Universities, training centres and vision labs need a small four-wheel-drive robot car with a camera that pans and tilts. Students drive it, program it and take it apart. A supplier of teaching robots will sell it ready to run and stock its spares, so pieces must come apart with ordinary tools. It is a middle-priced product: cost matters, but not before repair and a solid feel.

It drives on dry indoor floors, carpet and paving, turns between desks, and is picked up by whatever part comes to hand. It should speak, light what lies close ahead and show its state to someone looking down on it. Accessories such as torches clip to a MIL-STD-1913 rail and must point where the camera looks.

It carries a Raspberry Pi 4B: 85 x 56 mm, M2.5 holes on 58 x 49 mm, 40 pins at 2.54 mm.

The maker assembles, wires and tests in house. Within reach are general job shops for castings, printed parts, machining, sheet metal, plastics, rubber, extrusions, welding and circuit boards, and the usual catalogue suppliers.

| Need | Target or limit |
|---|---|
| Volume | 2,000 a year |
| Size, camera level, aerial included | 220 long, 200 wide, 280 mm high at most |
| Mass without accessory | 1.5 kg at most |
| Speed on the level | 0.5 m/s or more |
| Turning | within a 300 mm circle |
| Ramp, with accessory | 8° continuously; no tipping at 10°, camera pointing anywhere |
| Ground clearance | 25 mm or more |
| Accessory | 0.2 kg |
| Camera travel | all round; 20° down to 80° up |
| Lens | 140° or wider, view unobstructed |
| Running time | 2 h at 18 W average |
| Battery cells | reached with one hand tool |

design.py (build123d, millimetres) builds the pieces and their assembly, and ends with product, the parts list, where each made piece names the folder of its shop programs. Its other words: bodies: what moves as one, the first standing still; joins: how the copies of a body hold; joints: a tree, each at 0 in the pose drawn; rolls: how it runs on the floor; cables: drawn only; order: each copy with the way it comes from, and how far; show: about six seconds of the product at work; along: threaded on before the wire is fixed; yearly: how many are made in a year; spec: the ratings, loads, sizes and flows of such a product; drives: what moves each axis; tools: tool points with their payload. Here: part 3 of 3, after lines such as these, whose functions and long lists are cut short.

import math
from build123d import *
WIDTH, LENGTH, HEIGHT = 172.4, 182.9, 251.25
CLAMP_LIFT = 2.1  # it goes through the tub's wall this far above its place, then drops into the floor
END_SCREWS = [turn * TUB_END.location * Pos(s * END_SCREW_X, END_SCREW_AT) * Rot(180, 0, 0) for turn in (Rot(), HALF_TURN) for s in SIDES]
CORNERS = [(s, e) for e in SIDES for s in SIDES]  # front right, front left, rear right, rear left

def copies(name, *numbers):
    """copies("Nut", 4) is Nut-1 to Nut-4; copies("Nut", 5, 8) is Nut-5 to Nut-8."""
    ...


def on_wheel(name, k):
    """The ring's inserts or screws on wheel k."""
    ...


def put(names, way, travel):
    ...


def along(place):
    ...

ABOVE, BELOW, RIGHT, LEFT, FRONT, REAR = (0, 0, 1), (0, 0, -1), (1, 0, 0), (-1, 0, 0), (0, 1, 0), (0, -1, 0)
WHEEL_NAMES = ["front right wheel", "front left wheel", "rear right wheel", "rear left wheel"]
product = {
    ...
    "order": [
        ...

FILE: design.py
        put("@stack", BELOW, 65),
        put(copies("Deck screw", 4), ABOVE, 12),
        {"group": "audio", "steps": [{"put": ["Audio board-1"]}, put(["Stacking header-1", "Stacking tails-1"], ABOVE, 10), put("Header riser-1", BELOW, 10), put("Ribbon clip-1", ABOVE, 10)]},
        put("@audio", ABOVE, 20),
        put(copies("Brass post", 5, 8), ABOVE, 15),
        put(copies("Top post", 4), ABOVE, 10),
        # The ribbon is latched into the computer while that is in the hand; its free end goes out at the rear, through the clip.
        {"group": "computer", "steps": [
            {"put": ["Computer-1", "Computer ports-1", "Computer header-1", "Computer sockets-1"]},
            put("Cooler-1", BELOW, 20),
            put("USB plug-1", FRONT, 15)]},
        put("@computer", ABOVE, 20),
        put(copies("Computer screw", 4), ABOVE, 10),
        put(copies("Short post", 4), ABOVE, 10),
        *[step for k in (1, 2) for step in (
            {"group": f"speaker {k}", "steps": [{"put": [f"Speaker carrier-{k}"]}, put(f"Speaker-{k}", BELOW, 12), put(copies("Speaker screw", 2 * k - 1, 2 * k), ABOVE, 12), put(copies("Speaker nut", 2 * k - 1, 2 * k), BELOW, 8)]},
            put(f"@speaker {k}", ABOVE, 30))],
        put(copies("Long post", 4), ABOVE, 15),
        {"group": "pan unit", "steps": [
            {"put": ["Servo case-1", "Servo output-1", "Servo sockets-1"]},
            put("Servo plug-1", BELOW, 10),
            put("Drive disc-1", ABOVE, 10),
            put("Centre screw-1", ABOVE, 10),
            put("Pan plate-1", ABOVE, 12),
            put(copies("Servo screw", 4), ABOVE, 10),
            put(copies("Pan post", 4), BELOW, 10),
            put(copies("Pan post screw", 4), ABOVE, 10)]},
        {"group": "tower", "steps": [
            {"put": ["Platform-1"]},
            put(["Display-1", "Display glass-1", "Display socket-1"], BELOW, 10),
            put(copies("Display screw", 2), ABOVE, 10),
            put(copies("Display nut", 2), BELOW, 8),
            put("@pan unit", ABOVE, 25),
            put(copies("Pan post screw", 5, 8), BELOW, 10)]},
        put("@tower", ABOVE, 20),
        put(copies("Platform screw", 4), ABOVE, 10),
        put("Yoke-1", ABOVE, 10),
        put(copies("Disc screw", 4), ABOVE, 10),
        {"group": "head", "steps": [
            {"put": ["Camera bracket-1"]},
            put(copies("Bracket nut", 2), LEFT, 6),
            put(copies("Bracket nut", 3, 4), RIGHT, 6),
            put(copies("Camera spacer", 4), REAR, 8),
            put(["Lamp-1", "Lamp lens-1"], FRONT, 10),
            put("Lamp nut-1", REAR, 10),
            put(["Camera-1", "Camera lens-1", "Camera socket-1"], FRONT, 20),
            put(copies("Camera screw", 4), FRONT, 20),
            put(["Servo case-2", "Servo output-2", "Servo sockets-2"], REAR, 40),
            put(copies("Servo screw", 5, 7), LEFT, 10),
            put(copies("Servo screw", 8, 10), RIGHT, 10),
            put("Drive disc-2", LEFT, 10),
            put("Idler disc-1", RIGHT, 10),
            put("Servo plug-2", RIGHT, 10),
            put("Ribbon clip-2", ABOVE, 12)]},
        put("@head", ABOVE, 40),
        put("Centre screw-2", LEFT, 10),
        put("Centre screw-3", RIGHT, 10),
        put(copies("Disc screw", 5, 8), LEFT, 10),
        put(copies("Disc screw", 9, 12), RIGHT, 10),
        # Servos, lamp and display plug in behind the audio board. The ribbon goes through the head's clip and down behind the bracket's face, and is latched into the camera before the hood covers it.
        put(copies("Servo plug", 3, 4), ABOVE, 10),
        {"group": "hood", "steps": [{"put": ["Hood-1"]}, put(copies("Hood nut", 2), BELOW, 10), put("Rail-1", ABOVE, 10), put(copies("Rail screw", 2), ABOVE, 15)]},
        put("@hood", ABOVE, 45),
        put(copies("Hood screw", 2), RIGHT, 8),
        put(copies("Hood screw", 3, 4), LEFT, 8),
        put(copies("Cell", 3), BELOW, 20),
        *[step for k, (s, e) in enumerate(CORNERS, 1) for step in (
            {"group": f"motor {k}", "steps": [
                {"put": [f"Motor clamp-{k}"]},
                put(copies("Clamp insert", 2 * k - 1, 2 * k), BELOW, 8),
                put([f"Gearmotor-{k}", f"Gearmotor shaft-{k}", f"Encoder-{k}"], (-s, 0, 0), 40),
                put(copies("Motor screw", 2 * k - 1, 2 * k), (s, 0, 0), 12)]},
            {"group": WHEEL_NAMES[k - 1], "steps": [
                {"put": [f"Hub-{k}"]},
                put(on_wheel("Ring insert", k), (s, 0, 0), 8),
                put(f"Tyre-{k}", (s, 0, 0), 45),
                put(f"Rim ring-{k}", (s, 0, 0), 10),
                put(on_wheel("Ring screw", k), (s, 0, 0), 10)]})],
        {"group": "undercarriage", "steps": [
            {"put": ["Tub-1"]},
            *[{"put": [f"@motor {k}"], "path": [[0, 0, CLAMP_LIFT], [-s * 16, 0, 0], [0, 0, 55]]} for k, (s, e) in enumerate(CORNERS, 1)],
            put(copies("Clamp screw", 8), BELOW, 12),
            *[put([f"Coupler-{k}" for k in pair], way, 15) for pair, way in (((1, 3), RIGHT), ((2, 4), LEFT))],
            put(copies("Set screw", 4), ABOVE, 8),
            *[step for k, (s, e) in enumerate(CORNERS, 1) for step in (put("@" + WHEEL_NAMES[k - 1], (s, 0, 0), 45), put(f"Wheel screw-{k}", (s, 0, 0), 30))]]},
        put("@undercarriage", BELOW, 60),
        *[put(name, along(place), 10) for name, place in zip(copies("End screw", 4), END_SCREWS)],
    ],
    "show": [
        {"move": {"roll": 200}, "seconds": 1.5},
        {"move": {"pan": 100, "tilt": -25}, "seconds": 1.2},
        {"move": {"pan": -100, "tilt": 20}, "seconds": 1.6},
        {"move": {"pan": 0, "tilt": 75}, "light": True, "seconds": 1},
        {"move": {"roll": 0, "tilt": 0}, "seconds": 1.5},
    ],
    "spec": {"size": [None, WIDTH, HEIGHT], "grams": 1340, "volts": 11.1, "watts": 18, "run_hours": 2},
}
